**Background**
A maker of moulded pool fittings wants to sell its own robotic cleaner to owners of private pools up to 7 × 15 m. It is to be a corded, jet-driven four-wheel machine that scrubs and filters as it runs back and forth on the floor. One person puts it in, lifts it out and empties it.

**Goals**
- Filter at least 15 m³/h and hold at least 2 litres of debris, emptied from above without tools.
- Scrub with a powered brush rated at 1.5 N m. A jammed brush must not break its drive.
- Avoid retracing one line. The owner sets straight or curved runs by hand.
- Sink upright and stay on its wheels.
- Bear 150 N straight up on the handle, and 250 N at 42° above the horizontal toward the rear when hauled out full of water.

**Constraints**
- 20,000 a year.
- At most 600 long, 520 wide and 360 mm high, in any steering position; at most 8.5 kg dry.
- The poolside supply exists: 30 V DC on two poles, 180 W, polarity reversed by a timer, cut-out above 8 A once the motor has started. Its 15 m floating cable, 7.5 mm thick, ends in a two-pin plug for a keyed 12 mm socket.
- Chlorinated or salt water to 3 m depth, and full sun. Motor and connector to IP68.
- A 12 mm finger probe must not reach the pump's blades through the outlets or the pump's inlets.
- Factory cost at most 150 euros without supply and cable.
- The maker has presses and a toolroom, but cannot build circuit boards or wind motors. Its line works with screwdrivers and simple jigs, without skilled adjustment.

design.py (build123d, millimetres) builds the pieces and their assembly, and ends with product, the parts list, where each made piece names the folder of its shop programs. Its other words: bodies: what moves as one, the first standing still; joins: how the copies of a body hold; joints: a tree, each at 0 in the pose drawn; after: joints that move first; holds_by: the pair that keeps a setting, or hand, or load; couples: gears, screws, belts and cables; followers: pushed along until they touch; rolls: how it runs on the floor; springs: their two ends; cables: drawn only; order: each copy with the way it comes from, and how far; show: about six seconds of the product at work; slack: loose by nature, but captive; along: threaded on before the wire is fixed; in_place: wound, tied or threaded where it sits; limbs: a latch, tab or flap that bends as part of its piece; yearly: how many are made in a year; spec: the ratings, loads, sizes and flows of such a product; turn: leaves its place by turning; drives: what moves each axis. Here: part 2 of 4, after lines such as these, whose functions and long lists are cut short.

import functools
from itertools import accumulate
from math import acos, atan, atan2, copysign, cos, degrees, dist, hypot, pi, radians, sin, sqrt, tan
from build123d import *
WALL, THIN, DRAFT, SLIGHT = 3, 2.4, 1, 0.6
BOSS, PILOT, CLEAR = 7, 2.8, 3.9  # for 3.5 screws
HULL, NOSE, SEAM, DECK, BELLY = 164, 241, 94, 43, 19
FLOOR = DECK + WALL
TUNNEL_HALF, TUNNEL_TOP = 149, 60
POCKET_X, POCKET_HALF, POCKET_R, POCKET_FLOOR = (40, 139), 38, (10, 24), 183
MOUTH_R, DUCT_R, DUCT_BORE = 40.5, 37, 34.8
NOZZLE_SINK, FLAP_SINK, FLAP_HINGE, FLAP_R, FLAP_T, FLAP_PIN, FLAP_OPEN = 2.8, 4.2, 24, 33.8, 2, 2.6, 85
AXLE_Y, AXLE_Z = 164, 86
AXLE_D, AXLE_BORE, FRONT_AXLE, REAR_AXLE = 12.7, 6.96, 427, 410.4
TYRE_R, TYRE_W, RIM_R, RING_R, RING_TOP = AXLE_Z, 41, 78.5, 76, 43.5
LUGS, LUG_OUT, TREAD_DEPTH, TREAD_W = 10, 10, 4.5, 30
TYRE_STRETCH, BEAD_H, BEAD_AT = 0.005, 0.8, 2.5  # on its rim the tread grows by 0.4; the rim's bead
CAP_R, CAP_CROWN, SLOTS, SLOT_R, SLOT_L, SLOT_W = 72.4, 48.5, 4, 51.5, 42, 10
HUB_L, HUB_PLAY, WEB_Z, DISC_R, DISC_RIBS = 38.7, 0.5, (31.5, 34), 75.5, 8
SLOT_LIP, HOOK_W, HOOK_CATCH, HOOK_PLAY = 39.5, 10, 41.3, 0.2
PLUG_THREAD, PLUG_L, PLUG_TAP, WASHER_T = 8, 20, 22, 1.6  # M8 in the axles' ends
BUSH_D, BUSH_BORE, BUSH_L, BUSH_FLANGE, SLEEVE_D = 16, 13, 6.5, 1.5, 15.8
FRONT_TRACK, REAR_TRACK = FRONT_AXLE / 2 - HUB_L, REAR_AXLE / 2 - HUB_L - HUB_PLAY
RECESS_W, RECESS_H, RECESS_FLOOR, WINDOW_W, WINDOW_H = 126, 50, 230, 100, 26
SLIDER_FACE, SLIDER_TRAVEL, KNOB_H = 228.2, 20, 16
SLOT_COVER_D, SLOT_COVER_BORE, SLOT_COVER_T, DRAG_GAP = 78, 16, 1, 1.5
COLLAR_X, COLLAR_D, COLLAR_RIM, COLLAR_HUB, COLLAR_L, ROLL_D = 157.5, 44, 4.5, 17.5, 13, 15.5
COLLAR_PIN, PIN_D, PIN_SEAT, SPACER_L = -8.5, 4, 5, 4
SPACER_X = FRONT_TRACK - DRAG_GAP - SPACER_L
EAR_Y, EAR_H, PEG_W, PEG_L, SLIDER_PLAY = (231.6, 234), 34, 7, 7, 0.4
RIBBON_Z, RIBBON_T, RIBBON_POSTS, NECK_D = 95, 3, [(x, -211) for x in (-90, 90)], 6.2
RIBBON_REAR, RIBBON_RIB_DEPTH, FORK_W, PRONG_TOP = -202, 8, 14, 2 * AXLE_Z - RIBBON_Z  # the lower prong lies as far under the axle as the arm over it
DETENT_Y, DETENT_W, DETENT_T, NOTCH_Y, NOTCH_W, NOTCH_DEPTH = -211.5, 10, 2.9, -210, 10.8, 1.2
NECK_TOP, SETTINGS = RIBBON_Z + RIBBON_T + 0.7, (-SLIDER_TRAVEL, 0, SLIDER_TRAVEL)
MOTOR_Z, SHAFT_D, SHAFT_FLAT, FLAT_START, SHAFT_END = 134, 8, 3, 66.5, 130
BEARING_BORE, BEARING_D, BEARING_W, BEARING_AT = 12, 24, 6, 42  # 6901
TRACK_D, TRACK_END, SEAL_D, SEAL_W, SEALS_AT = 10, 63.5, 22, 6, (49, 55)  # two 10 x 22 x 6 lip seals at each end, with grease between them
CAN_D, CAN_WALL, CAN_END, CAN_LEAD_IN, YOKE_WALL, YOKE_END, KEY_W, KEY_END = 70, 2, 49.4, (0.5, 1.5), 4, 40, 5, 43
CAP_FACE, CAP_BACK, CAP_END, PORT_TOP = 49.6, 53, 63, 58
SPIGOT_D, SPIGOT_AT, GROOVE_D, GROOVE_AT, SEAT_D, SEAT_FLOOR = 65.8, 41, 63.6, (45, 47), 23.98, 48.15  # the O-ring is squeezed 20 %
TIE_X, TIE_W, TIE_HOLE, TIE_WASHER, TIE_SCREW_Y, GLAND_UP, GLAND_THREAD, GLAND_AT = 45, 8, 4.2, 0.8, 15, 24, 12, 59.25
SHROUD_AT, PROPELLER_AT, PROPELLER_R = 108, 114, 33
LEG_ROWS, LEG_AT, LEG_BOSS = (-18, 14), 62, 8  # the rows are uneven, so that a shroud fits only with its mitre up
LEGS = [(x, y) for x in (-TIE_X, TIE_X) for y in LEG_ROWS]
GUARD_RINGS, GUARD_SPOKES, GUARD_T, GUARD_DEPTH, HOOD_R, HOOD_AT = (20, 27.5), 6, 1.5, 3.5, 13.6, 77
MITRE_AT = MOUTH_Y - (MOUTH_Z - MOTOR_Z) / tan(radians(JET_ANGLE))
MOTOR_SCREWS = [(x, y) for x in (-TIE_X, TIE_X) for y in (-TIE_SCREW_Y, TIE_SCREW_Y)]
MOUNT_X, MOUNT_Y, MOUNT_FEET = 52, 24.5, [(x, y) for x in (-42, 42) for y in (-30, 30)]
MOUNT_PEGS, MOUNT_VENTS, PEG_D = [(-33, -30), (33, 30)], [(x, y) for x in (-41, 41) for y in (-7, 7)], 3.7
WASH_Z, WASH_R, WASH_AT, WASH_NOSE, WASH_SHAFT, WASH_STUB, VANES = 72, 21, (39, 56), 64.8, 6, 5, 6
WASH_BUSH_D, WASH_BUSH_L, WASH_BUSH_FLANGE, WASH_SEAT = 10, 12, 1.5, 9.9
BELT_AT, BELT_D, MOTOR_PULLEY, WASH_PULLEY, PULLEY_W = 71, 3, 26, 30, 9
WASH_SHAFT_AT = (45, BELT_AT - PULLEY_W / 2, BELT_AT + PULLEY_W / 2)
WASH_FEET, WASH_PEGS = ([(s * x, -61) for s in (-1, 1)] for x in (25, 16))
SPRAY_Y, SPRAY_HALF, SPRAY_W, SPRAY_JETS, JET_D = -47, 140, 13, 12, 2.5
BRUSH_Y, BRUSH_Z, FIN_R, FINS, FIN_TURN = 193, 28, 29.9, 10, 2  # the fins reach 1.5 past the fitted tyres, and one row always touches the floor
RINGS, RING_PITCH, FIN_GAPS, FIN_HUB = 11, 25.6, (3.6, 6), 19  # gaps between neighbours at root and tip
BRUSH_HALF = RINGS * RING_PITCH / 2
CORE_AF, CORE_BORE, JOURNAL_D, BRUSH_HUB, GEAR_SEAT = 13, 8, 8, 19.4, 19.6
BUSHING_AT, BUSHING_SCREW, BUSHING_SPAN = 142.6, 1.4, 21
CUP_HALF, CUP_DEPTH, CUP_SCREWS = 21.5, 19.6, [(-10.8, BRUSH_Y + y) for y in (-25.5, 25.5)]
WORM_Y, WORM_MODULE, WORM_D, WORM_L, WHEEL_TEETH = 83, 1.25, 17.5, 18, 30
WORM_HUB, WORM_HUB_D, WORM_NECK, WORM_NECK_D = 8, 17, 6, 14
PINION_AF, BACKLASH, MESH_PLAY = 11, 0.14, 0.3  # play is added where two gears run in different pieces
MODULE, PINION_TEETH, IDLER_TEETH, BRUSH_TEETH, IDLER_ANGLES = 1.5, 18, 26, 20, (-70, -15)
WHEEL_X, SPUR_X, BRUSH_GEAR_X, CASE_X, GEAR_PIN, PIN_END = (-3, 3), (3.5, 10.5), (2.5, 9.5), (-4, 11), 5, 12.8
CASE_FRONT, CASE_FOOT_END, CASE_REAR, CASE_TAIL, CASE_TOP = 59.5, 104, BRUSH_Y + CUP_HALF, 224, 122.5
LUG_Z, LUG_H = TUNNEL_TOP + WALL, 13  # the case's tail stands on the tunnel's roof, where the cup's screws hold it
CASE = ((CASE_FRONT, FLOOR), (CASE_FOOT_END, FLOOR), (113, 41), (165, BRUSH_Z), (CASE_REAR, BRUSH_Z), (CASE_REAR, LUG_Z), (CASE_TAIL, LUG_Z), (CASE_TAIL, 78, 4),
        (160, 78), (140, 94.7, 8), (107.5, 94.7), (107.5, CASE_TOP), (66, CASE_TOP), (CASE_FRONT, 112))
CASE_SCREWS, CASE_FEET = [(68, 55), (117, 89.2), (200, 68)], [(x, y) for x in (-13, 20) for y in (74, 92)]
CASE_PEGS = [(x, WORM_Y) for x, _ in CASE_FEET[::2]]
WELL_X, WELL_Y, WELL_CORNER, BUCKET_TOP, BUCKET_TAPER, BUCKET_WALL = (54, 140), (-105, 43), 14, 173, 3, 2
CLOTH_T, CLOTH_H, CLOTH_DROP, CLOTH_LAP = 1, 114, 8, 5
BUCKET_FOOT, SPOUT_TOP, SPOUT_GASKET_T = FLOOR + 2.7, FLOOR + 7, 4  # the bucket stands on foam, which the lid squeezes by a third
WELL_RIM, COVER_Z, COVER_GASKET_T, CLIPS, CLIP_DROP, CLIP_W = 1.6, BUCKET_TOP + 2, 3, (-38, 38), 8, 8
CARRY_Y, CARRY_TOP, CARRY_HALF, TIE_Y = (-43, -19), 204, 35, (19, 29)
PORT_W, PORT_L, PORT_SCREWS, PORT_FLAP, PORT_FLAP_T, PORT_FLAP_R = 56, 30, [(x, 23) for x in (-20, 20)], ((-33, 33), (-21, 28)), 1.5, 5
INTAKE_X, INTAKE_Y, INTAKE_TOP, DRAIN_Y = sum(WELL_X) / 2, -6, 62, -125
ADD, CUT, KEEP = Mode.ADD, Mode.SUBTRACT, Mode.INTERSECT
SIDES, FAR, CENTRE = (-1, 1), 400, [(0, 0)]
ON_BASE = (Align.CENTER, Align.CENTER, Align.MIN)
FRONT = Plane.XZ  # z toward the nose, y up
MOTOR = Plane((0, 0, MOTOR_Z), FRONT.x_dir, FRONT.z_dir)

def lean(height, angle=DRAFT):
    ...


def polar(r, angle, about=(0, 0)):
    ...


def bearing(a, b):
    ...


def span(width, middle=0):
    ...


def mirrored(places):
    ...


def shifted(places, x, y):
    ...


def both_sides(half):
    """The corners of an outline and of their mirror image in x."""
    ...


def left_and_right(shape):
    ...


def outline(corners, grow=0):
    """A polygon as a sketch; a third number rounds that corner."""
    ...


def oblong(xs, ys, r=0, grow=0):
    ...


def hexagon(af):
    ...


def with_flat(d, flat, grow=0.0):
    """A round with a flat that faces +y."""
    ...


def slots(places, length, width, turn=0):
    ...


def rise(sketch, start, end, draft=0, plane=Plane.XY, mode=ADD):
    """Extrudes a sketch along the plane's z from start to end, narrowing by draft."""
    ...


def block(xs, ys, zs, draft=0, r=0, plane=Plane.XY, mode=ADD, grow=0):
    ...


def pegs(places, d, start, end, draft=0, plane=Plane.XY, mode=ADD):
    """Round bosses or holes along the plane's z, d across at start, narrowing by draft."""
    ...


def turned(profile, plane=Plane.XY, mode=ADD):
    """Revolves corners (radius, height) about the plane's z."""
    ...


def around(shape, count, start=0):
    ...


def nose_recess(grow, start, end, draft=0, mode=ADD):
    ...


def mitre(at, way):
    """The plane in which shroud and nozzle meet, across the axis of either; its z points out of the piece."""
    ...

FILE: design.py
def make_outlet_flap():
    """About its hinge, x. It is heavier than water: it falls shut, and the suction holds it there."""
    with BuildPart() as p:
        with BuildSketch(Plane.XY.offset(-FLAP_T / 2)):
            with Locations((0, -FLAP_HINGE)):
                Circle(FLAP_R)
            Rectangle(FAR, FAR, align=(Align.CENTER, Align.MAX), mode=KEEP)
        extrude(amount=FLAP_T)
        pegs(CENTRE, FLAP_PIN, *span(57), plane=Plane.YZ)
    return p.part


# Steering

def slider_window(grow):
    return oblong(span(WINDOW_W), span(WINDOW_H, SEAM), 2, grow)


def make_slider_surround():
    """A funnel from the nose's face down to the slider's window, with two ears behind the wall."""
    back, wall = SLIDER_FACE + SLIDER_PLAY, 1.8
    rim = lambda inset: oblong(span(RECESS_W), span(RECESS_H, SEAM), RECESS_H / 2 - 2, -inset)
    with BuildPart() as p:
        nose_recess(0, EAR_Y[0], NOSE + 1, SLIGHT)
        block(span(RECESS_W + 20), span(EAR_H, SEAM), EAR_Y, plane=FRONT)
        nose_recess(-wall, EAR_Y[0], NOSE - 3.5, SLIGHT, CUT)
        loft([FRONT.offset(NOSE - 2.5) * rim(1), FRONT.offset(back) * slider_window(wall)])
        loft([FRONT.offset(NOSE + 1) * rim(1), FRONT.offset(RECESS_FLOOR) * slider_window(0)], mode=CUT)
        rise(slider_window(0), back, RECESS_FLOOR, plane=FRONT, mode=CUT)
        for x in SETTINGS:  # ticks for the three settings
            block(span(2.4, x), (SEAM - 20, SEAM - 15), (RECESS_FLOOR + 1.4, RECESS_FLOOR + 7), DRAFT, plane=FRONT)
        rise(outline([(-NOSE, SEAM), (-240.2, SEAM - 17), (-239, SEAM - 26), (-200, SEAM - 26), (-200, SEAM + 26), (-237.4, SEAM + 26), (-240, SEAM + 12, 60)]),
                -FAR, FAR, plane=Plane.YZ, mode=KEEP)
    return p.part


def make_slider():
    """Its plate lies behind the surround, which keeps it on the ribbon's peg."""
    back, tip = SLIDER_FACE - THIN, SLIDER_FACE + KNOB_H
    with BuildPart() as p:
        rise(outline(both_sides([(16, -SLIDER_FACE + 0.5), (6.5, -SLIDER_FACE - 2.5, 5), (5.5, -tip, 3)])), *span(WINDOW_H, SEAM))
        block(span(FAR), span(WINDOW_H - 3 * SLIDER_PLAY, SEAM), (SLIDER_FACE, tip), 2, plane=FRONT, mode=KEEP)
        block(span(WINDOW_W + 2 * SLIDER_TRAVEL + 2), span(WINDOW_H + 6, SEAM), (back, SLIDER_FACE), r=3, plane=FRONT)
        for zs in ((SEAM - 10.2, RIBBON_Z - 1.6), (RIBBON_Z + RIBBON_T + 1.6, SEAM + 10.2)):  # cored out round the socket for the ribbon's peg
            block(span(7.6), zs, (back, tip - THIN), DRAFT, plane=FRONT, mode=CUT)
        block(span(PEG_W), (RIBBON_Z, RIBBON_Z + RIBBON_T), (back, back + PEG_L + 0.5), plane=FRONT, mode=CUT, grow=-0.03)
        block(span(PEG_W - 1), (RIBBON_Z + 0.2, RIBBON_Z + RIBBON_T - 0.2), (back, tip - THIN), DRAFT, plane=FRONT, mode=CUT)
        for s in SIDES:
            block((s * 5.1, s * 10), span(WINDOW_H - 5.6, SEAM), (back, SLIDER_FACE + 0.4), 5, plane=FRONT, mode=CUT)
    return p.part


def make_steering_ribbon():
    """At either end of its travel one arm stands before that side's collar, over 7 mm of its rim, and keeps the axle's end back.
    Each arm is forked round the axle, so that the rim seats between two prongs, and a rib under the front edge keeps the forks level.
    A notch for each setting takes the hull's detent"""
    front, top = THIN - SLIDER_FACE, RIBBON_Z + RIBBON_T
    edge = COLLAR_X + 2.8 - SLIDER_TRAVEL
    stop = -AXLE_Y - sqrt((COLLAR_D / 2) ** 2 - (RIBBON_Z - AXLE_Z) ** 2) - 1
    flare = lean(stop - RIBBON_REAR, SLIGHT)
    throat = outline([(RIBBON_REAR, PRONG_TOP, 1.5), (stop, PRONG_TOP - flare), (stop, RIBBON_Z + flare), (RIBBON_REAR, RIBBON_Z, 1.5)])
    with BuildPart() as p:
        rise(outline(both_sides([(PEG_W / 2 - 0.8, front - PEG_L), (PEG_W / 2, front - PEG_L + 1.5), (PEG_W / 2, front),
                (26, front), (30, front + 3), (edge, front + 3, 4), (edge, stop, 0.8), (edge - FORK_W, stop, 3), (edge - 24, RIBBON_REAR, 8),
                (40, RIBBON_REAR, 4), (31, NOTCH_Y, 4)])), RIBBON_Z, top)
        block(span(2 * (edge - 5)), (front + 3, front + 3 + THIN), (RIBBON_Z, RIBBON_Z - RIBBON_RIB_DEPTH), DRAFT)
        for s in SIDES:
            block((s * (edge - FORK_W), s * edge), (RIBBON_REAR - RIBBON_T, stop), (RIBBON_Z, PRONG_TOP - RIBBON_T), SLIGHT)
        rise(throat, -FAR, FAR, plane=Plane.YZ, mode=CUT)
        rise(slots(RIBBON_POSTS, 2 * SLIDER_TRAVEL + NECK_D + 0.1, NECK_D + 0.4), RIBBON_Z, top, mode=CUT)
        for x in SETTINGS:
            rise(Pos(x, NOTCH_Y) * outline(both_sides([(NOTCH_W / 2 - NOTCH_DEPTH, -NOTCH_DEPTH), (NOTCH_W / 2, 0)])), RIBBON_Z, top, mode=CUT)
    return p.part


# Axles and wheels, each about z; a wheel's pieces count from the tyre's inner face outward

def axle(length):
    with BuildPart() as p:
        pegs(CENTRE, AXLE_D, *span(length))
        pegs(CENTRE, AXLE_BORE, *span(length), mode=CUT)
        for end in span(length):
            pegs(CENTRE, PLUG_THREAD, end, end * (1 - 2 * PLUG_TAP / length), mode=CUT)
    return p.part


def make_front_axle():
    with BuildPart() as p:
        add(axle(FRONT_AXLE))
        pegs([(0, s * (COLLAR_X + COLLAR_PIN)) for s in SIDES], PIN_D, -AXLE_D, AXLE_D, plane=Plane.YZ, mode=CUT)
    return p.part


def make_rear_axle():
    with BuildPart() as p:
        add(axle(REAR_AXLE))
    return p.part


def make_steering_collar(drilled=True):
    """The wheels drag the axle round through two wave springs . Each sleeve so rubs along the top of its slot,
    and its own friction drives that end of the axle to the trailing stop, whether the other end is held or not. The flange is crowned for the skew"""
    bore, end, r = AXLE_D / 2 + 0.05, SPACER_X - COLLAR_X, COLLAR_D / 2
    with BuildPart() as p:
        turned([(0, -COLLAR_L), (COLLAR_HUB / 2 - 0.15, -COLLAR_L), (COLLAR_HUB / 2, 0), (r - 2, 0), (r - 1.9, -COLLAR_RIM), (r - 0.06, -COLLAR_RIM), (r, 0), (r, 1.7),
                (ROLL_D / 2 + 0.05, 2.9), (ROLL_D / 2 - 0.05, end), (0, end)])
        turned([(0, -COLLAR_L), (bore + 0.6, -COLLAR_L), (bore + 0.13, 0.5 - COLLAR_L), (bore, 0), (bore + 0.14, end), (0, end)], mode=CUT)
        if drilled:
            pegs([(0, COLLAR_PIN)], PIN_SEAT, -COLLAR_HUB, COLLAR_HUB, plane=Plane.YZ, mode=CUT)
    return p.part


def make_slot_cover():
    """Thin sheet, loose on the collar's sleeve. The suction lays it on the hull, where it shuts the slot wherever the axle stands"""
    with BuildPart() as p:
        pegs(CENTRE, SLOT_COVER_D, 0, SLOT_COVER_T)
        pegs(CENTRE, SLOT_COVER_BORE, 0, SLOT_COVER_T, mode=CUT)
    return p.part


def make_axle_pin():
    """Its shoulder is tight in the collar, and its slit tip springs open under the axle"""
    r, barb, neck, tip = PIN_D / 2 - 0.04, PIN_D / 2 + 0.4, -(COLLAR_HUB + AXLE_D) / 2 - 0.2, -COLLAR_HUB - 0.5
    seat, step = PIN_SEAT / 2 + 0.04, (AXLE_D - COLLAR_HUB) / 2 + 0.05
    with BuildPart() as p:
        turned([(0, neck), (barb, neck), (barb, neck - 0.6), (r - 0.5, tip), (0, tip)])
        block(span(2 * barb), span(PIN_D - 0.8), (neck, tip), mode=KEEP)
        turned([(0, 1.6), (3.5, 1.6), (3.5, 0), (seat, 0), (seat, step + 0.3), (seat - 0.3, step), (r, step), (r, neck), (0, neck)])
        rise(slots([(0, tip)], 17, 1.5, 90), -PIN_D, PIN_D, plane=FRONT, mode=CUT)
    return p.part


def make_spacer():
    r = BUSH_BORE / 2
    with BuildPart() as p:
        turned([(r + 0.4, 0), (10, 0), (9.9, SPACER_L), (r + 0.4, SPACER_L), (r, SPACER_L - 0.4), (r, 0.4)])
    return p.part


def make_axle_bearing():
    """Its flange is shut in between hull and wheel"""
    r, flange = AXLE_D / 2 - 0.04, REAR_TRACK - HULL - HUB_PLAY
    with BuildPart() as p:
        turned([(r, flange), (13, flange), (13, 0), (SLEEVE_D / 2, 0), (SLEEVE_D / 2, -5.5), (SLEEVE_D / 2 - 0.4, -6), (r + 0.4, -6), (r, -5.5)])
    return p.part


def make_wheel_bush():
    """On the axle it is shut in between the hub and its neighbour"""
    r, seat, end = BUSH_BORE / 2, BUSH_D / 2 + 0.04, BUSH_FLANGE + BUSH_L
    with BuildPart() as p:
        turned([(r + 0.5, 0), (10.5, 0), (10.5, BUSH_FLANGE), (seat, BUSH_FLANGE), (seat, end - 0.6), (seat - 0.4, end), (r, end), (r, 0.5)])
    return p.part


def bead(r):
    return [(r, BEAD_AT), (r + BEAD_H, BEAD_AT), (r + BEAD_H, BEAD_AT + 1), (r, BEAD_AT + 2)]


def make_tyre():
    """Ten lugs; every second one stands out sideways. Its lip and the groove for the rim's bead keep it on; its bore is drawn as moulded."""
    pitch, pocket_r, step = 360 / LUGS, TYRE_R - TREAD_DEPTH, TYRE_W - 3
    half, out = TYRE_R * sin(radians(pitch / 4)), TYRE_W + LUG_OUT
    bore, lip = (r * (1 - TYRE_STRETCH) for r in (RIM_R, RING_R))
    with BuildPart() as hollow:
        rise(outline(both_sides([(half - 0.6, TYRE_W - TREAD_W, 5), (half + 1.2, out + 1)])), RING_R - 5, TYRE_R + 1, plane=Plane.YZ)
        pegs(CENTRE, 2 * pocket_r + 0.6, 0, TYRE_W, SLIGHT, mode=CUT)
    with BuildPart() as p:
        turned([(bore, 0), (TYRE_R - 0.2, 0, 5), (TYRE_R, 8), (TYRE_R, out, 2), (RIM_R, out, 2), (RING_R + 0.4, TYRE_W), (lip, TYRE_W), (lip, step), (bore - 0.4, step),
                *bead(bore)[::-1]])
        add(around(hollow.part, LUGS, pitch / 2), mode=CUT)
        with PolarLocations(TYRE_R - 4, LUGS // 2, pitch), Locations((0, 0, TYRE_W)):
            Box(20, 2 * half + 8, 2 * LUG_OUT, align=ON_BASE, mode=CUT)
    return p.part


def make_rim():
    """The tyre's seat, with the ring that shows round the cap; the disc is welded to its flange."""
    w1, step, ledge = WEB_Z[1], TYRE_W - 3, CAP_R - 4
    with BuildPart() as p:
        turned([(DISC_R + 0.7, BEAD_AT), *bead(RIM_R)[1:], (RIM_R - 0.4, step - 1), (RIM_R - 1, step), (RING_R, step), (RING_R - 0.1, RING_TOP, 0.8),
                (CAP_R + 0.8, RING_TOP), (CAP_R + 0.6, w1 + THIN),
                (ledge, w1 + THIN), (ledge, w1), (DISC_R, w1), (DISC_R, w1 - 2.9), (DISC_R + 0.3, w1 - 4)])
    return p.part


HOOK_R = SLOT_R - SLOT_W / 2


def make_wheel_disc():
    (w0, w1), seat, (z0, z1) = WEB_Z, BUSH_D / 2, (BUSH_FLANGE, HUB_L - BUSH_FLANGE)
    bore = ((seat, BUSH_L - 3.4), (seat, BUSH_L - 0.5), (seat - 0.4, BUSH_L + 1))
    with BuildPart() as hook:
        barb, tip = HOOK_CATCH + HOOK_PLAY, HOOK_CATCH + 2.7
        rise(outline([(HOOK_R + 0.25, w1), (HOOK_R + 2.1, w1), (HOOK_R + 1.6, tip), (HOOK_R + 0.6, tip), (HOOK_R - 0.75, barb + 0.5),
                (HOOK_R - 0.75, barb), (HOOK_R + 0.12, barb)]), *span(HOOK_W), plane=FRONT)
    with BuildPart() as rib:
        block((seat + 2, DISC_R - 1), span(1.8), (w0 + 0.5, 6), SLIGHT)
        rise(outline([(0, 6), (seat + 4, 6), (DISC_R - 3, w1 - 5.5), (DISC_R, w1 - 5.5), (DISC_R, w1), (0, w1)]), -2, 2, plane=FRONT, mode=KEEP)
    with BuildPart() as p:
        turned([(seat + 0.035, z0), (seat + 2.3, z0), (seat + 2.7, w0), (DISC_R - 2.4, w0), (DISC_R - 2.3, w1 - 6),
                (DISC_R - 0.3, w1 - 6), (DISC_R - 0.15, w1 - 3), (DISC_R - 0.15, w1 - 0.5), (DISC_R - 0.6, w1),
                (seat + 2.6, w1), (seat + 2.5, z1), (seat + 0.035, z1), *[(r, z1 - depth) for r, depth in bore], (seat - 0.6, HUB_L / 2), *[(r, z0 + depth) for r, depth in bore[::-1]]])
        add(around(rib.part, DISC_RIBS, 180 / DISC_RIBS))
        add(around(hook.part, SLOTS))
        with BuildSketch(Plane.XY.offset(w0)):  # windows under the barbs, and drains
            with PolarLocations(HOOK_R - 1, SLOTS):
                Rectangle(2.5, HOOK_W + 1)
            with PolarLocations(SLOT_R, SLOTS, 180 / SLOTS):
                Circle(11)
        extrude(amount=w1 - w0, mode=CUT)
    return p.part


def cap_dome(inset):
    edge, base = CAP_R - 0.1 - inset, WEB_Z[1] + THIN
    with BuildPart() as p:
        with BuildSketch(Plane.XZ):
            with BuildLine():
                TangentArc((0, CAP_CROWN - inset), (edge, RING_TOP - 0.85 * inset), tangent=(1, 0))
                Polyline((edge, RING_TOP - 0.85 * inset), (edge + 0.1, base), (0, base), (0, CAP_CROWN - inset))
            make_face()
        revolve(axis=Axis.Z)
    return p.part


def make_wheel_cap():
    """Each dished slot has a ledge for one of the disc's hooks."""
    slot = lambda z, grow: Plane.XY.offset(z) * slots([(SLOT_R, 0)], SLOT_L + 2 * grow, SLOT_W + 2 * grow, 90)
    with BuildPart() as boss:
        loft([slot(SLOT_LIP, 2.9), slot(RING_TOP + 1, 3)])
    with BuildPart() as dish:
        loft([slot(CAP_CROWN - 1, 5.5), slot(RING_TOP - 0.5, 0), slot(SLOT_LIP - 0.5, -0.07)], ruled=True)
        block((HOOK_R - 1.2, HOOK_R + 1), span(HOOK_W + 0.7), (CAP_CROWN, HOOK_CATCH), DRAFT)
    with BuildPart() as p:
        add(cap_dome(0))
        add(cap_dome(2.2), mode=CUT)
        add(around(boss.part, SLOTS))
        add(around(dish.part, SLOTS), mode=CUT)
    return p.part


# Brushes, each piece about z

def fin_ring(length):
    """Thin, curved fins on a hub that is keyed by the core's hexagon; a row presses on the floor with about 1.3 N."""
    root, (inner, outer) = FIN_HUB / 2 - 1, ((length - gap) / 2 for gap in FIN_GAPS)
    with BuildPart() as p:
        with BuildSketch():
            with BuildLine():
                ThreePointArc(polar(root, -25), polar(21, -15), polar(FIN_R, -2))
                Line(polar(FIN_R, -2), polar(FIN_R - 0.4, 0.6))
                ThreePointArc(polar(FIN_R - 0.4, 0.6), polar(21, -10.2), polar(root, -10))
                Line(polar(root, -10), polar(root, -25))
            fin = make_face()
            with PolarLocations(0, FINS):
                add(fin)
        extrude(amount=inner + 1, both=True)
        turned([(root - 1, -inner), (FIN_R + 1, -outer), (FIN_R + 1, outer), (root - 1, inner)], mode=KEEP)
        pegs(CENTRE, FIN_HUB, *span(length))
        rise(hexagon(CORE_AF), *span(length), mode=CUT)
        for end in span(length):  # lead-ins
            rise(hexagon(CORE_AF + 1.2), end, end - copysign(1.2, end), 30, mode=CUT)
    return p.part


def make_fin_ring():
    with BuildPart() as p:
        add(fin_ring(RING_PITCH))
    return p.part


def make_end_ring():
    """The front brush ends in half a ring at each side."""
    with BuildPart() as p:
        add(fin_ring(RING_PITCH / 2))
    return p.part


def make_brush_core():
    with BuildPart() as p:
        rise(hexagon(CORE_AF) - hexagon(CORE_BORE), -BRUSH_HALF, BRUSH_HALF)
    return p.part


def make_brush_journal():
    """Its flange is shut in between core and bushing"""
    flange = BUSHING_AT - BRUSH_HALF - 0.3
    with BuildPart() as p:
        rise(hexagon(CORE_BORE + 0.08), 0, -6)
        rise(hexagon(CORE_BORE + 0.08), -6, -8, 12)
        turned([(0, 0), (10, 0), (10, flange), (JOURNAL_D / 2, flange), (JOURNAL_D / 2, flange + 5.5), (JOURNAL_D / 2 - 0.5, flange + 6), (0, flange + 6)])
        pegs(CENTRE, 4, flange + 6, -6, DRAFT, mode=CUT)
    return p.part


def make_brush_bushing():
    """It hangs from the tunnel's roof; y is up."""
    roof, bore, length = TUNNEL_TOP - BRUSH_Z, JOURNAL_D + 0.3, 5.8
    r = bore / 2 + THIN
    with BuildPart() as p:
        rise(outline(both_sides([(r + 1.5, -r - 1.5, r + 0.5), (14, roof - 1)])), length - THIN, length)
        pegs(CENTRE, 2 * r, 0, length)
        block(span(2 * BUSHING_SPAN + 10), (roof - WALL, roof), (length, -2))
        pegs(CENTRE, bore, 0, length, mode=CUT)
        screw_notches([(s * BUSHING_SPAN, BUSHING_SCREW) for s in SIDES], -1, roof - WALL, roof)
    return p.part


def cup_room(inset, top):
    """The centre bushing's cup up to top, or with inset the room in it; its walls lean out upward. x is across the robot, z is up from the brush's axis."""
    (x0, x1), half, low = CUP_X, CUP_HALF - inset, inset - CUP_DEPTH
    zs = (low - 1, top + 1)
    with BuildPart() as p:
        rise(outline(both_sides([(half + lean(low, SLIGHT), low, half - 3), (half + lean(top, SLIGHT), top)])), x0 - 1, x1 + 1, plane=Plane.YZ)
        rise(outline([*[(x1 - inset + lean(z, SLIGHT), z) for z in zs], *[(x0 + inset - lean(z, SLIGHT), z) for z in zs[::-1]]]), -FAR, FAR, plane=FRONT, mode=KEEP)
    return p.part


CUP_X, CUP_WALL = (CASE_X[0] - THIN - 2.3, CASE_X[1] + 2.4), 2.2


def over_cup(mode=ADD):
    """Beside the legs the cup ends at the brush's axis."""
    roof, leg = TUNNEL_TOP - BRUSH_Z, CUP_X[0] + CUP_WALL
    rise(outline([(leg, 0), (FAR, 0), (FAR, roof), (leg - lean(roof, SLIGHT), roof)]), -FAR, FAR, plane=FRONT, mode=mode)


def make_centre_bushing():
    """A cup that shuts the gearbox from below and carries the brush gear's hubs. Two legs hang it from the tunnel's roof"""
    roof, r, screws = TUNNEL_TOP - BRUSH_Z, GEAR_SEAT / 2, shifted(CUP_SCREWS, 0, -BRUSH_Y)
    (x, y), leg = screws[1], CUP_X[0] + CUP_WALL
    with BuildPart() as p:
        add(cup_room(0, roof))
        block((x - BOSS / 2 + 0.1, leg - 0.4), span(2 * y + 8), (roof, roof - WALL))
        add(cup_room(CUP_WALL, roof + 1), mode=CUT)
        over_cup(CUT)
        pegs(CENTRE, GEAR_SEAT, -FAR, FAR, plane=Plane.YZ, mode=CUT)
        rise(outline(both_sides([(r, 0), (r + 0.6, roof)])), -FAR, FAR, plane=Plane.YZ, mode=CUT)
        pegs(screws, CLEAR, roof, roof - WALL, mode=CUT)
    return p.part


def screw_notches(places, way, y0, y1):
    """Slots for screws or pegs at (x, z) through a flange that lies along the pull z; they open that way."""
    rise(slots([(x, z + way * 10) for x, z in places], 20 + CLEAR, CLEAR, 90), 1 - y0, -1 - y1, plane=FRONT, mode=CUT)


# Gearbox, built along z, which lies across the robot; x is the robot's y and y its z

def gear_centres():
    """Worm wheel, three idlers and brush gear."""
    reach = lambda a, b: MODULE * (a + b) / 2
    wheel = (WORM_Y, MOTOR_Z - (WORM_D + WORM_MODULE * WHEEL_TEETH) / 2 - MESH_PLAY)
    first = polar(reach(PINION_TEETH, IDLER_TEETH), IDLER_ANGLES[0], wheel)
    second = polar(reach(IDLER_TEETH, IDLER_TEETH), IDLER_ANGLES[1], first)
    brush, a, b = (BRUSH_Y, BRUSH_Z), reach(IDLER_TEETH, IDLER_TEETH), reach(IDLER_TEETH, BRUSH_TEETH) + MESH_PLAY
    d = dist(second, brush)
    third = polar(a, bearing(second, brush) + degrees(acos((a * a + d * d - b * b) / (2 * a * d))), second)
    return wheel, first, second, third, brush


GEARS, TEETH = gear_centres(), (PINION_TEETH, IDLER_TEETH, IDLER_TEETH, IDLER_TEETH, BRUSH_TEETH)
GEAR_TURNS = [90]  # a tooth of the worm wheel stands in the worm's groove; each next gear is turned into mesh
for k in range(1, len(GEARS)):
    line = bearing(GEARS[k - 1], GEARS[k])
    GEAR_TURNS.append((line + 180 + (180 + (line - GEAR_TURNS[-1]) * TEETH[k - 1]) / TEETH[k]) % (360 / TEETH[k]))
BRUSH_WAY = polar(4.5, bearing(GEARS[-2], GEARS[-1]) - 14)  # the brush gear comes into mesh from there


def teeth(module, count):
    """A 20 degree involute gear with a tooth on +x."""
    pitch, pressure = module * count / 2, radians(20)
    base, root, tip = pitch * cos(pressure), pitch - 1.25 * module, pitch + module
    half = lambda r: degrees((pi * module / 2 - BACKLASH) / (2 * pitch) + tan(pressure) - pressure - tan(acos(base / r)) + acos(base / r))
    edges = []
    for k in range(count):
        at = lambda r, side, k=k: polar(r, 360 * k / count + side * half(max(r, base)))
        flank = lambda side: [at(r, side) for r in (base, (base + tip) / 2, tip)]
        edges += [Edge.make_line(at(root, -1), at(base, -1)), Edge.make_three_point_arc(*flank(-1)), Edge.make_line(at(tip, -1), at(tip, 1)),
                  Edge.make_three_point_arc(*flank(1)[::-1]), Edge.make_line(at(base, 1), at(root, 1)), Edge.make_line(at(root, 1), at(root, -1, k + 1))]
    return Sketch([Face(Wire(edges))])


def ring_pocket(r0, r1, start, end):
    """Cores a wheel out between hub and rim."""
    turned([(r0, start), (r1, start), (r1 - 0.15, end), (r0 + 0.15, end)], mode=CUT)


GEAR_HUB, GEAR_BORE = GEAR_PIN + 4.6, GEAR_PIN + 0.2
PINION_AT, LEAD_ANGLE = WHEEL_X[1] + 0.2, degrees(atan(WORM_MODULE / WORM_D))


def make_worm_wheel(hobbed=True):
    """Right-handed helical teeth at the worm's lead angle, 4.1 degrees; it sits on the pinion's hexagon."""
    (start, end), pitch, hub = WHEEL_X, WORM_MODULE * WHEEL_TEETH / 2, PINION_AF + 5.6
    twist = degrees(lean(end - start, LEAD_ANGLE) / pitch)
    section = Pos(0, 0, start) * Rot(0, 0, -twist / 2) * teeth(WORM_MODULE, WHEEL_TEETH)
    with BuildPart() as p:
        if hobbed:
            add(Solid.extrude_linear_with_rotation(section.face(), (0, 0, start), (0, 0, end - start), twist))
        else:
            pegs(CENTRE, 2 * (pitch + WORM_MODULE), start, end)
        for face, way in zip(WHEEL_X, SIDES):
            ring_pocket(hub / 2, pitch - 3.6, face, way * THIN / 2)
        pegs(CENTRE, hub - 0.6, CASE_X[0] + 0.2, PINION_AT)
        rise(hexagon(PINION_AF - 0.08), *CASE_X, mode=CUT)
    return p.part


def make_pinion():
    """The weakest teeth of the train: they bear 2.1 N m."""
    start = CASE_X[0] + 0.2
    with BuildPart() as p:
        rise(teeth(MODULE, PINION_TEETH), PINION_AT, SPUR_X[1])
        rise(hexagon(PINION_AF), PINION_AT, start + 1)
        rise(hexagon(PINION_AF), start + 1, start, 20)
        ring_pocket(GEAR_HUB / 2, MODULE * PINION_TEETH / 2 - 4.2, SPUR_X[1], PINION_AT + WALL)
        pegs(CENTRE, GEAR_HUB - 0.6, PINION_AT, CASE_X[1] - 0.2)
        pegs(CENTRE, GEAR_BORE, *CASE_X, mode=CUT)
    return p.part


def spur_wheel(count, hub, faces):
    middle = sum(faces) / 2
    rise(teeth(MODULE, count), *faces)
    for face, way in zip(faces, SIDES):
        ring_pocket(hub / 2, MODULE * count / 2 - 4.2, face, middle + way * THIN / 2)


def make_idler():
    with BuildPart() as p:
        spur_wheel(IDLER_TEETH, GEAR_HUB, SPUR_X)
        pegs(CENTRE, GEAR_HUB - 0.6, SPUR_X[0] - 0.3, CASE_X[1] - 0.2)
        pegs(CENTRE, GEAR_BORE, *CASE_X, mode=CUT)
    return p.part


def make_brush_gear():
    """It takes the place of the rear brush's middle fin ring, and turns it the way the wheels roll, at 87 rpm."""
    middle = sum(BRUSH_GEAR_X) / 2
    with BuildPart() as p:
        spur_wheel(BRUSH_TEETH, BRUSH_HUB - 1, BRUSH_GEAR_X)
        for end in span(RING_PITCH):
            pegs(CENTRE, BRUSH_HUB, middle, end, SLIGHT)
        for end in span(RING_PITCH):
            rise(Rot(0, 0, -FIN_TURN - GEAR_TURNS[-1]) * hexagon(CORE_AF + 0.1 + 2 * lean(abs(end - middle), SLIGHT)), end, middle, SLIGHT, mode=CUT)
    return p.part


def case_foot(root, way):
    """A flange that is screwed to the deck."""
    feet = [(y, x) for x, y in CASE_FEET + CASE_PEGS if way * x > 0]
    lift = lean(abs(root - CASE_X[1]), SLIGHT)
    block((feet[0][0] - 6, feet[1][0] + 6), (FLOOR + lift, FLOOR + WALL), (root, feet[0][1] + way * 5), SLIGHT)
    screw_notches(feet, way, FLOOR, FLOOR + WALL)


def case_lugs():
    """Two bosses on the case's floor, cored from inside. The cup's screws pass the tunnel's roof into them, and so hold the brush gear in mesh"""
    floor, rim = CASE_X
    root = floor - THIN
    foot, top = LUG_Z + lean(rim - root, SLIGHT), LUG_Z + LUG_H
    for x, y in CUP_SCREWS:
        with BuildPart() as lug:
            block(span(BOSS + 0.2, y), (foot, top), (root, x - BOSS / 2), SLIGHT)
            fillet(lug.faces().sort_by(Axis.Z)[0].edges().filter_by(Axis.Y), BOSS / 2 - 0.5)
        add(lug.part)
        block(span(BOSS - 4, y), (foot + 3, top - 2.4), (floor, x + BOSS / 2), SLIGHT, mode=CUT)
    pegs([(y, x) for x, y in CUP_SCREWS], PILOT, -LUG_Z, 2 - top, SLIGHT, FRONT, CUT)


def case_openings(mode=ADD):
    """Where the worm reaches in, and where the brush gear hangs into the centre bushing's cup."""
    block(span(32, WORM_Y), span(8, CASE_TOP), CASE_X[::-1], SLIGHT, mode=mode)
    block(span(2 * (CUP_HALF - CUP_WALL), BRUSH_Y), span(8, BRUSH_Z), CASE_X[::-1], SLIGHT, mode=mode)


def gear_seat(start, end):
    """The upper half of the bore round the brush gear's hub, eased toward the side from which it comes."""
    with BuildSketch() as s:
        SlotCenterPoint(shifted(GEARS[-1:], *[v / 2 for v in BRUSH_WAY])[0], GEARS[-1], GEAR_SEAT)
    rise(s.sketch, start, end, mode=CUT)


def make_gearbox_case():
    """Shut toward the pool; only filtered water from the hull gets in, past the worm."""
    (floor, rim), wheel, idlers = CASE_X, GEARS[:1], GEARS[1:-1]
    with BuildPart() as p:
        rise(outline(CASE), rim, floor - THIN, SLIGHT)
        rise(outline(CASE, -2.2), rim, floor, SLIGHT, mode=CUT)
        pegs(idlers[:1], MODULE * (IDLER_TEETH + 2) + 1.2, rim, floor, SLIGHT, mode=CUT)
        case_openings(CUT)
        gear_seat(floor, floor - THIN)
        pegs(idlers, GEAR_HUB, floor, SPUR_X[0] - 0.5, SLIGHT)
        pegs(wheel, GEAR_HUB, floor - THIN, PIN_END - 24, SLIGHT)
        pegs(CASE_SCREWS, BOSS, floor, rim, SLIGHT)
        pegs(idlers, GEAR_PIN - 0.08, rim, PIN_END - 18, mode=CUT)
        pegs(wheel, GEAR_PIN - 0.08, rim, PIN_END - 22, mode=CUT)
        pegs(CASE_SCREWS, PILOT, rim, floor, SLIGHT, mode=CUT)
        case_foot(floor - THIN, -1)
        case_lugs()
    return p.part


def make_gearbox_cover():
    """Its blind holes steady the four pins and shut them in."""
    rim = CASE_X[1]
    with BuildPart() as p:
        rise(outline(CASE), rim, rim + WALL)
        case_foot(rim + WALL, 1)
        gear_seat(rim, rim + WALL)
        pegs(GEARS[:-1], GEAR_PIN + 0.1, rim, PIN_END + 0.2, mode=CUT)
        pegs(CASE_SCREWS, CLEAR, rim, rim + WALL, mode=CUT)
    return p.part


WORM_LEAD, WORM_TIP, WORM_ROOT = pi * WORM_MODULE, WORM_D / 2 + WORM_MODULE, WORM_D / 2 - 1.25 * WORM_MODULE
WORM_GAP = 1  # the groove's width at its root

def make_worm():
    """Right-handed, single start, from the hub's end; the groove passes +x at the thread's middle. An M4 set screw bears on the shaft's flat."""
    start, over, bore, hub, neck = WORM_HUB + WORM_NECK, WORM_TIP + 0.3, SHAFT_D / 2, WORM_HUB_D / 2, WORM_NECK_D / 2
    wide = WORM_GAP / 2 + lean(over - WORM_ROOT, 20)
    with BuildPart() as turn:
        with BuildLine() as path:
            Helix(WORM_LEAD, WORM_LEAD, WORM_D / 2)
        sweep(FRONT * outline([(WORM_ROOT, -WORM_GAP / 2), (over, -wide), (over, wide), (WORM_ROOT, WORM_GAP / 2)]), path.line, is_frenet=True)
    with BuildPart() as p:
        turned([(bore, WORM_HUB), (neck, WORM_HUB), (neck, start), (WORM_TIP, start), (WORM_TIP, start + WORM_L), (bore, start + WORM_L)], Plane.XY.rotated((0, 0, 40)))
        for k in range(-3, 3):
            add(Pos(0, 0, start + WORM_L / 2 + k * WORM_LEAD) * turn.part, mode=CUT)
        turned([(bore + 0.4, 0), (hub - 0.5, 0), (hub, 0.5), (hub, WORM_HUB), (bore, WORM_HUB), (bore, 0.4)], Plane.XY.rotated((0, 0, 40)))
        pegs([(0, WORM_HUB / 2)], 4, 0, -WORM_TIP, plane=Plane.YZ, mode=CUT)
    return p.part


# Motor and pump, each piece but the mount with the motor's axis along z, y up

def make_motor_can():
    r, (ease, length) = CAN_D / 2, CAN_LEAD_IN
    with BuildPart() as p:
        half = [(r - CAN_WALL, CAN_END - length), (r - CAN_WALL + ease, CAN_END), (r - 0.3, CAN_END), (r, CAN_END - 0.3)]
        turned([*half, *[(x, -z) for x, z in reversed(half)]])
    return p.part


TIES, SEAL_END = mirrored([(TIE_X, 0)]), SEALS_AT[1] + SEAL_W


def make_end_cap(machined=True):
    """A 6901 bearing, two lip seals behind a grit shield, an M12 x 1.5 port and four bosses for the shroud.
    The seats of bearing and seals and the spigot with its O-ring's groove are turned together."""
    rim, seal, seat, spigot, shield, stock = CAN_D / 2 + 1, SEAL_D / 2, SEAT_D / 2, SPIGOT_D / 2, TRACK_D / 2 + 0.75, 0.25
    with BuildPart() as p:
        turned([(seat - stock, BEARING_AT), (seat + 2.8, BEARING_AT), (seat + 3, CAP_FACE), (spigot - 2.9, CAP_FACE), (spigot - 2.7, SPIGOT_AT),
                (spigot + stock - 0.1, SPIGOT_AT), (spigot + stock, CAP_FACE), (rim, CAP_FACE), (rim - 0.1, CAP_BACK), (seal + 3, CAP_BACK), (seal + 2.85, CAP_END),
                (shield, CAP_END), (shield, SEAL_END - stock), (seal - stock - 0.15, SEAL_END - stock), (seal - stock, SEAT_FLOOR - stock), (seat - stock - 0.1, SEAT_FLOOR - stock)])
        with BuildSketch(Plane.XY.offset(CAP_FACE)):
            add(oblong(span(2 * TIE_X + 14), (LEG_ROWS[0] - 6, LEG_ROWS[1] + 6), 6))
            Circle(rim - 2, mode=CUT)
        extrude(amount=CAP_BACK - CAP_FACE)
        pegs([(0, GLAND_UP)], GLAND_THREAD + 5.5, CAP_BACK, PORT_TOP, DRAFT)
        pegs([(0, GLAND_UP)], GLAND_THREAD if machined else GLAND_THREAD - 2, CAP_FACE, PORT_TOP, mode=CUT)
        pegs(TIES, TIE_HOLE, CAP_FACE, CAP_BACK, mode=CUT)
        pegs(LEGS, LEG_BOSS, CAP_BACK, LEG_AT, SLIGHT)
        pegs(LEGS, PILOT + 0.2, LEG_AT, CAP_FACE, SLIGHT, mode=CUT)
        block(span(KEY_W + 0.2), (4 - spigot, -rim), (SPIGOT_AT, KEY_END + 0.3), mode=CUT)  # for the yoke's key
        if machined:
            turned([(0, BEARING_AT), (seat + 0.4, BEARING_AT), (seat, BEARING_AT + 0.4), (seat, SEAT_FLOOR),
                    (seal + 0.3, SEAT_FLOOR), (seal, SEAT_FLOOR + 0.8), (seal, SEAL_END), (0, SEAL_END)], mode=CUT)
            turned([(spigot - 0.5, SPIGOT_AT), (rim, SPIGOT_AT), (rim, CAP_FACE), (spigot, CAP_FACE), (spigot, SPIGOT_AT + 1)], mode=CUT)
            turned([(r, z) for r, zs in ((GROOVE_D / 2, GROOVE_AT), (rim, GROOVE_AT[::-1])) for z in zs], mode=CUT)
    return p.part


TIE_TAP, TIE_DRILL = 12, 16


def make_tie_bar():
    """Its ground length sets the bearings' end play; its cross holes carry the motor on the mount."""
    with BuildPart() as p:
        block(span(TIE_W), span(TIE_W), span(2 * CAP_FACE))
        for s in SIDES:
            pegs(CENTRE, 4, s * CAP_FACE, s * (CAP_FACE - TIE_TAP), mode=CUT)
            turned([(0, s * CAP_FACE), (1.65, s * CAP_FACE), (1.65, s * (CAP_FACE - TIE_DRILL + 1)), (0, s * (CAP_FACE - TIE_DRILL))], mode=CUT)
        pegs([(0, s * TIE_SCREW_Y) for s in SIDES], CLEAR, -TIE_W, TIE_W, plane=FRONT, mode=CUT)
    return p.part


def make_shroud():
    """The propeller's duct, on four hollow legs that sit on the end cap's bosses; a web joins the two on each side.
    A guard with 6 mm gaps closes its inlet, and a hood covers shaft and worm."""
    start, end, flange, guard = SHROUD_AT, MITRE_AT + 20, SHROUD_AT + THIN, SHROUD_AT + GUARD_DEPTH
    with BuildPart() as hood:
        pegs(CENTRE, 2 * HOOD_R, start, HOOD_AT, DRAFT)
        pegs(CENTRE, 2 * (HOOD_R - 2.3), start, HOOD_AT, -SLIGHT, mode=CUT)
        block(span(4 * HOOD_R), (-2 * HOOD_R, -9.7), (HOOD_AT, start), SLIGHT, mode=CUT)
    with BuildPart() as p:
        turned([(0, start), (DUCT_R + 1.5, start), (DUCT_R + 1.5, flange), (DUCT_R + 0.3, flange), (DUCT_R - 0.3, end), (0, end)])
        block(span(2 * TIE_X + 16), (LEG_ROWS[0] - 8, LEG_ROWS[1] + 8), (flange, start), DRAFT, 8)
        pegs(LEGS, 15, start, LEG_AT - 1.5, SLIGHT)
        for x, _ in TIES:
            block(span(THIN, x), LEG_ROWS, (start, LEG_AT), SLIGHT)
        pegs(LEGS, 10.6, flange, LEG_AT + WALL, SLIGHT, mode=CUT)
        pegs(LEGS, LEG_BOSS + 0.6, LEG_AT - 1.5, LEG_AT, 12, mode=CUT)
        pegs(LEGS, CLEAR, LEG_AT, start, mode=CUT)
        turned([(0, start), (DUCT_BORE + 1.2, start), (DUCT_BORE - 0.5, flange), (DUCT_BORE + 0.1, end), (0, end)], mode=CUT)
        with BuildSketch(Plane.XY.offset(start)):
            for outer, inner in (*[span(GUARD_T, r)[::-1] for r in GUARD_RINGS[::-1]], (HOOD_R, HOOD_R - 2.3)):
                Circle(outer)
                Circle(inner, mode=CUT)
            with PolarLocations(HOOD_R - 1, GUARD_SPOKES):
                Rectangle(DUCT_R - HOOD_R + 0.6, GUARD_T + 0.3, align=(Align.MIN, Align.CENTER))
        extrude(amount=guard - start)
        add(hood.part)
        split(bisect_by=mitre(MITRE_AT, 1), keep=Keep.BOTTOM)
    return p.part


def blade_sections(tip_half, climb, lower, upper):
    """Root and tip of a left-handed blade along +x; lower and upper give its faces' heights above the chord."""
    stations = ((4.5, 3.6, 3.2), (PROPELLER_R + 1, tip_half, 1.8))  # radius, half chord, thickness
    return [Plane.YZ.offset(x) * outline([(-w, lower(climb, t)), (w, lower(0, t)), (w, upper(0, t)), (-w, upper(climb, t))]) for x, w, t in stations]


def propeller(blades, tip_half, climb):
    depth = SHAFT_END - PROPELLER_AT
    with BuildPart() as blade:
        loft(blade_sections(tip_half, climb, lambda z, t: z + 1.8 - t / 2, lambda z, t: z + 1.8 + t / 2))
        with BuildSketch():
            Circle(PROPELLER_R)
            with Locations((PROPELLER_R - 20, 0)):
                Circle(23, mode=KEEP)
        extrude(amount=depth + WALL, mode=KEEP)
    with BuildPart() as p:
        pegs(CENTRE, 13.6, 0, depth + WALL, SLIGHT)
        add(around(blade.part, blades))
        rise(with_flat(SHAFT_D, SHAFT_FLAT, lean(depth, SLIGHT) + 0.02), 0, depth, SLIGHT, mode=CUT)
        pegs(CENTRE, 4.3, 0, depth + WALL, mode=CUT)
    return p.part


# Either propeller draws about 18 m3/h through the filter, and 4 more through the hull's vents and gaps; its jet drives with 11 N and presses down with 10.
FRONT_BLADES, REAR_BLADES = (3, 28, 13.5), (4, 22, 11)  # count, half chord at the tip, climb over the chord


def make_front_propeller():
    with BuildPart() as p:
        add(propeller(*FRONT_BLADES))
    return p.part


def make_rear_propeller():
    with BuildPart() as p:
        add(propeller(*REAR_BLADES))
    return p.part


def mount_room(wall):
    """The room inside the mount, and the two notches through which it floods and drains."""
    with BuildPart() as p:
        block(span(2 * MOUNT_X), span(2 * MOUNT_Y), (FLOOR, MOUNT_TOP - wall), DRAFT, 5, grow=-wall)
        pegs(CENTRE, CAN_D + 2 + 2 * wall, -FAR, FAR, plane=MOTOR, mode=CUT)
        block(span(24), span(2 * MOUNT_Y + 4), (FLOOR, FLOOR + 5), 2 * DRAFT)
    return p.part


MOUNT_TOP = MOTOR_Z - TIE_W / 2


def make_motor_mount():
    """Air leaves by four vents beside the tie bars' seats."""
    with BuildPart() as room:
        add(mount_room(2.6))
        pegs(MOTOR_SCREWS, BOSS, MOUNT_TOP - 14, MOUNT_TOP, -SLIGHT, mode=CUT)
    with BuildPart() as p:
        block(span(2 * MOUNT_X), span(2 * MOUNT_Y), (FLOOR, MOUNT_TOP), DRAFT, 5)
        for x, y in MOUNT_FEET[::2]:
            block(span(20, x - copysign(4, x)), span(2 * abs(y) + 10), (FLOOR, FLOOR + WALL), DRAFT, 3)
        pegs(CENTRE, CAN_D + 2, -FAR, FAR, plane=MOTOR, mode=CUT)
        add(room.part, mode=CUT)
        pegs(MOTOR_SCREWS, PILOT, MOUNT_TOP, MOUNT_TOP - 12.5, SLIGHT, mode=CUT)
        pegs(MOUNT_VENTS, 6, MOUNT_TOP, MOUNT_TOP - WALL, mode=CUT)
        pegs(MOUNT_FEET + MOUNT_PEGS, CLEAR, FLOOR, FLOOR + WALL, mode=CUT)
    return p.part


# Wash pump, each piece about its axis z, y up

def pulley(pitch_d, hub):
    r, (z0, z1) = pitch_d / 2, span(PULLEY_W)
    pegs(CENTRE, pitch_d + BELT_D, z0, z1)
    turned([(r - BELT_D / 2, -1.3, 1.45), (r + BELT_D, -2.3), (r + BELT_D, 2.3), (r - BELT_D / 2, 1.3, 1.45)], mode=CUT)
    for face in (z0, z1):
        ring_pocket(hub / 2, r - 4, face, face / 4)


def make_motor_pulley():
    """It stops against the end of the shaft's flat."""
    with BuildPart() as p:
        pulley(MOTOR_PULLEY, SHAFT_D + 4.6)
        rise(with_flat(SHAFT_D, SHAFT_FLAT, -0.04), *span(PULLEY_W), mode=CUT)
        pegs(CENTRE, SHAFT_D + 0.8, -PULLEY_W / 2, 0.8 - PULLEY_W / 2, 35, mode=CUT)
    return p.part


def make_wash_pulley():
    with BuildPart() as p:
        pulley(WASH_PULLEY, WASH_STUB + 5)
        pegs(CENTRE, WASH_STUB - 0.08, *span(PULLEY_W), mode=CUT)
    return p.part


WASH_BASE = FLOOR - WASH_Z


def keyhole(inset, foot):
    """The pump's round chamber and the neck down to the deck."""
    with BuildSketch() as s:
        Circle(WASH_R - inset)
        add(oblong(span(SPRAY_W + 3.4 - 2 * inset), (foot, 0)))
    return s.sketch


def make_wash_housing(drilled=True):
    rim, floor = WASH_AT
    feet = [(x, -y) for x, y in WASH_FEET + WASH_PEGS]
    with BuildPart() as p:
        rise(keyhole(0, WASH_BASE + 1), rim, floor, SLIGHT)
        block(span(2 * feet[1][0] + 12), (WASH_BASE, WASH_BASE + WALL + 0.25), (rim, WASH_NOSE), SLIGHT)
        pegs(CENTRE, WASH_BUSH_D + 5.2, floor, WASH_NOSE, DRAFT)
        rise(keyhole(THIN, WASH_BASE - 2), rim, floor - THIN, SLIGHT, mode=CUT)
        pegs(CENTRE, WASH_SEAT if drilled else WASH_SEAT - 0.4, floor - THIN, WASH_NOSE, 0 if drilled else SLIGHT, mode=CUT)
        pegs(CENTRE, WASH_BUSH_D + 0.7, WASH_NOSE, WASH_NOSE - 1, 40, mode=CUT)
        screw_notches(feet, 1, WASH_BASE, WASH_BASE + WALL + 1)
    return p.part


def make_wash_cover():
    """Welded on; its lip centres it in the chamber and its eye is the inlet."""
    rim, lip = WASH_AT[0], WASH_R - THIN - 0.1
    with BuildPart() as p:
        rise(keyhole(0, WASH_BASE), rim - THIN, rim)
        pegs(CENTRE, 2 * lip, rim, rim + 1.2, 5)
        pegs(CENTRE, 17, rim + 1.2, rim - THIN, DRAFT, mode=CUT)
    return p.part


def make_impeller():
    """Straight vanes pump whichever way the motor turns."""
    back, r = WASH_AT[1] - THIN - 0.4, WASH_R - THIN - 1.2
    with BuildPart() as vane:
        block((4.5, r - 0.2), span(1.8), (back - 1, WASH_AT[0] + 2), SLIGHT)
    with BuildPart() as p:
        pegs(CENTRE, 2 * r, back, back - 2)
        pegs(CENTRE, WASH_SHAFT + 4.6, back - 2, WASH_SHAFT_AT[0], SLIGHT)
        add(around(vane.part, VANES))
        pegs(CENTRE, WASH_SHAFT - 0.08, back, WASH_AT[0], mode=CUT)
    return p.part


def make_wash_shaft():
    """Knurled at both ends, where impeller and pulley are pressed on."""
    (start, step, end), r, stub = WASH_SHAFT_AT, WASH_SHAFT / 2, WASH_STUB / 2
    with BuildPart() as p:
        turned([(0, start), (r - 0.4, start), (r, start + 0.4), (r, step), (stub, step), (stub, end - 0.4), (stub - 0.4, end), (0, end)])
    return p.part


# Filter and ports

def well(inset, top, bottom, mode=ADD):
    """The right well's tapered outline."""
    block(WELL_X, WELL_Y, (top, bottom), BUCKET_TAPER, WELL_CORNER, mode=mode, grow=-inset - lean(BUCKET_TOP - top, BUCKET_TAPER))


def cloth_places():
    """For each wall of the right well: its flat width, and a plane on the cloth's inner face at its top edge, z outward."""
    tilt = radians(BUCKET_TAPER)
    inset = BUCKET_WALL + CLOTH_T / cos(tilt) + lean(CLOTH_DROP, BUCKET_TAPER)
    (x0, x1), (y0, y1), places = WELL_X, WELL_Y, []
    for u, v in ((1, 0), (-1, 0), (0, 1), (0, -1)):
        origin = ((x0 + x1) / 2 + u * ((x1 - x0) / 2 - inset), (y0 + y1) / 2 + v * ((y1 - y0) / 2 - inset), BUCKET_TOP - CLOTH_DROP)
        places.append(((y1 - y0 if u else x1 - x0) - 2 * WELL_CORNER - 2, Plane(origin, (-v, u, 0), (u * cos(tilt), v * cos(tilt), -sin(tilt)))))
    return places


def cloth(width):
    with BuildPart() as p:
        block(span(width), (-CLOTH_H, 0), (0, CLOTH_T))
    return p.part


def make_side_cloth():
    with BuildPart() as p:
        add(cloth(cloth_places()[0][0]))
    return p.part


def make_end_cloth():
    with BuildPart() as p:
        add(cloth(cloth_places()[2][0]))
    return p.part


def carry_bar(lift):
    """The line of the bucket's handle, across the motor and over the wells' middle."""
    return [(WELL_X[0] + 1.5, BUCKET_TOP + lift), (CARRY_HALF + lift, BUCKET_TOP + lift), (CARRY_HALF - 4 + lift, CARRY_TOP + lift)]


def carry_band(outer, inner):
    return outline([*both_sides(carry_bar(outer)), *both_sides(carry_bar(inner))[::-1]])


def carry_solid(sketch):
    with BuildPart() as p:
        rise(sketch, -CARRY_Y[1], -CARRY_Y[0], plane=FRONT)
        block(span(FAR), CARRY_Y, (BUCKET_TOP - 10, CARRY_TOP), SLIGHT, mode=KEEP)
    return p.part


def bucket_window(xs, plane):
    """Its inner half draws upward and its outer half downward, so that it has a sill and needs no slide."""
    sill, rail, inner, outer = CLOTH_LAP - CLOTH_H, -CLOTH_LAP, CLOTH_T, CLOTH_T + BUCKET_WALL
    splay = lean(rail - sill, SLIGHT)
    section = lambda y, zs, more: plane.location * (FRONT.offset(-y) * oblong((xs[0] - more, xs[1] + more), zs))
    loft([section(sill, (0, outer), 0), section(rail, (0, inner), splay)], mode=CUT)
    loft([section(sill, (outer, outer + 1), splay), section(rail, (inner, outer + 1), 0)], mode=CUT)


def chimney(grow, top, mode=ADD):
    block(span(PORT_W, INTAKE_X), span(PORT_L, INTAKE_Y), (BUCKET_FOOT, top), DRAFT, 4, mode=mode, grow=THIN + grow)


def make_filter_bucket():
    """Two wells beside the motor. Eight cloths are welded on from inside, and the flow presses all four edges of each on to the frame."""
    floor, screws, middle = BUCKET_FOOT + BUCKET_WALL, shifted(PORT_SCREWS, INTAKE_X, INTAKE_Y), sum(WELL_Y) / 2
    with BuildPart() as frame:
        well(0, BUCKET_TOP, BUCKET_FOOT)
        block(WELL_X, WELL_Y, (BUCKET_TOP, BUCKET_TOP - THIN), r=WELL_CORNER, grow=WELL_RIM)
        for y in CLIPS:  # catches for the cover
            block((WELL_X[0] - WELL_RIM, WELL_X[1] + WELL_RIM), span(CLIP_W, middle + y), (BUCKET_TOP - THIN, BUCKET_TOP - CLIP_DROP), SLIGHT)
        well(BUCKET_WALL, BUCKET_TOP, floor, CUT)
        for width, plane in cloth_places():
            half = width / 2 - CLOTH_LAP
            for xs in ((-half, -4), (4, half)) if width > 100 else ((-half, half),):
                bucket_window(xs, plane)
        chimney(2.2, INTAKE_TOP)
        for x, y in screws:
            block(span(BOSS, x), (y + BOSS / 2, y - BOSS), (floor, INTAKE_TOP), SLIGHT, 2)
        chimney(0, INTAKE_TOP, CUT)
        pegs(screws, PILOT, INTAKE_TOP, floor, SLIGHT, mode=CUT)
    with BuildPart() as rib:
        block(span(2 * WELL_X[0] + 4), span(THIN + 0.4, sum(CARRY_Y) / 2), (CARRY_TOP, BUCKET_TOP - 10), SLIGHT)
        add(carry_solid(carry_band(-1, -WALL - 5)), mode=KEEP)
    with BuildPart() as p:
        add([*left_and_right(frame.part), carry_solid(carry_band(0, -WALL)), rib.part])
        block(span(2 * WELL_X[0] + 3), TIE_Y, (BUCKET_TOP - THIN, BUCKET_TOP))
    return p.part


COVER_X, COVER_Y = (span(b - a) for a, b in (WELL_X, WELL_Y))
COVER_LIP, COVER_T, CLIP_X, BARB_Z = -BUCKET_WALL - 0.3, 2, COVER_X[1] + WELL_RIM + 0.1, BUCKET_TOP - CLIP_DROP - COVER_Z


def clip_windows(grow, bottom, mode=ADD):
    """Through the cover, over each clip's barb."""
    for s in SIDES:
        for y in CLIPS:
            block((s * (CLIP_X - 1.6), s * (CLIP_X + 0.2)), span(CLIP_W + 2, y), (COVER_T, bottom), SLIGHT, mode=mode, grow=grow)


def make_filter_cover():
    """Four clips hold it down on its foam gasket. The lid bears on its two ribs, and so holds the bucket on the intakes; a small hole lets the air out."""
    t, middle, x, tip = COVER_T, sum(WELL_Y) / 2, CLIP_X, BARB_Z - 3
    with BuildPart() as clip:
        block((x - 1, x + 2), span(CLIP_W + 8), (0, t))
        rise(outline([(x + 0.18, 0), (x + 2, 0), (x + 1.7, tip), (x + 0.4, tip), (x - 0.8, BARB_Z - 0.5), (x - 0.8, BARB_Z), (x + 0.07, BARB_Z)]), *span(CLIP_W + 1), plane=FRONT)
    with BuildPart() as p:
        block(COVER_X, COVER_Y, (0, t), r=WELL_CORNER, grow=WELL_RIM)
        block(COVER_X, COVER_Y, (0, -6), BUCKET_TAPER, WELL_CORNER, grow=COVER_LIP)
        block(COVER_X, COVER_Y, (-6, 0), DRAFT, WELL_CORNER, mode=CUT, grow=COVER_LIP - 1.8)
        add([side for y in CLIPS for side in left_and_right(Pos(0, y) * clip.part)])
        clip_windows(0, 0, CUT)
        for y in (-20, 20):
            block(span(50), span(1.6, y - middle), (t, POCKET_FLOOR - THIN - COVER_Z), DRAFT)
        block(span(30), span(2, -45), (t, t + 12), DRAFT)  # pull tab
        pegs([(0, -20)], 2.5, 0, t, mode=CUT)
    return p.part


COVER_GASKET = (COVER_X, COVER_Y, WELL_CORNER, WELL_RIM - 0.2, COVER_LIP - 0.4)  # an outline with its corner, and how far each edge lies outside it
SPOUT_GASKET = (span(PORT_W), span(PORT_L), 4, 6.5, THIN)


def foam_frame(sizes, thickness):
    xs, ys, r, outer, inner = sizes
    block(xs, ys, (0, thickness), r=r, grow=outer)
    block(xs, ys, (0, thickness), r=r, grow=inner, mode=CUT)


def make_cover_gasket():
    """Closed-cell foam, stretched on the cover's lip and squeezed by a third."""
    with BuildPart() as p:
        foam_frame(COVER_GASKET, COVER_GASKET_T)
    return p.part


def make_spout_gasket():
    """Self-adhesive closed-cell foam on the deck, round an intake."""
    with BuildPart() as p:
        foam_frame(SPOUT_GASKET, SPOUT_GASKET_T)
    return p.part


def make_port_flap():
    """Sheet rubber, about the middle of its port."""
    with BuildPart() as p:
        block(*PORT_FLAP, (0, PORT_FLAP_T), r=PORT_FLAP_R)
        pegs(PORT_SCREWS, CLEAR, 0, PORT_FLAP_T, mode=CUT)
    return p.part


def make_flap_strip():
    with BuildPart() as p:
        block(span(PORT_W), span(9, PORT_SCREWS[0][1]), (0, THIN), DRAFT, 3)
        pegs(PORT_SCREWS, CLEAR, 0, THIN, mode=CUT)
    return p.part


def make_drain_screen():
    with BuildPart() as p:
        block(span(PORT_W + 8), (-PORT_L / 2 - 4, PORT_SCREWS[0][1] + 4), (0, 2), DRAFT, 4)
        with BuildSketch(), GridLocations(4, PORT_L / 2, PORT_W // 4, 2):
            Rectangle(2, PORT_L / 2 - 2)
        extrude(amount=2, mode=CUT)
        pegs(PORT_SCREWS, BOSS, 2, 12, SLIGHT)
        pegs(PORT_SCREWS, PILOT, 0, 10.5, SLIGHT, mode=CUT)
    return p.part


# Bought parts

def ring(bore, d, start, end):
    with BuildPart() as p:
        pegs(CENTRE, d, start, end)
        pegs(CENTRE, bore, start, end, mode=CUT)
    return p.part


def cross_recess(d, top):
    for sizes in ((d, 0.2 * d), (0.2 * d, d)):
        block(span(sizes[0]), span(sizes[1]), (top, top - 0.45 * d), mode=CUT)


def make_tapping_screw(d=3.5, length=13):
    head, high = 0.95 * d, 0.83 * d
    with BuildPart() as p:
        turned([(0, high), (0.65 * d, high), (head, 0.48 * d), (head, 0), (d / 2, 0), (d / 2, 0.8 * d - length), (0.1 * d, -length), (0, -length)])
        cross_recess(d, high)
    return p.part
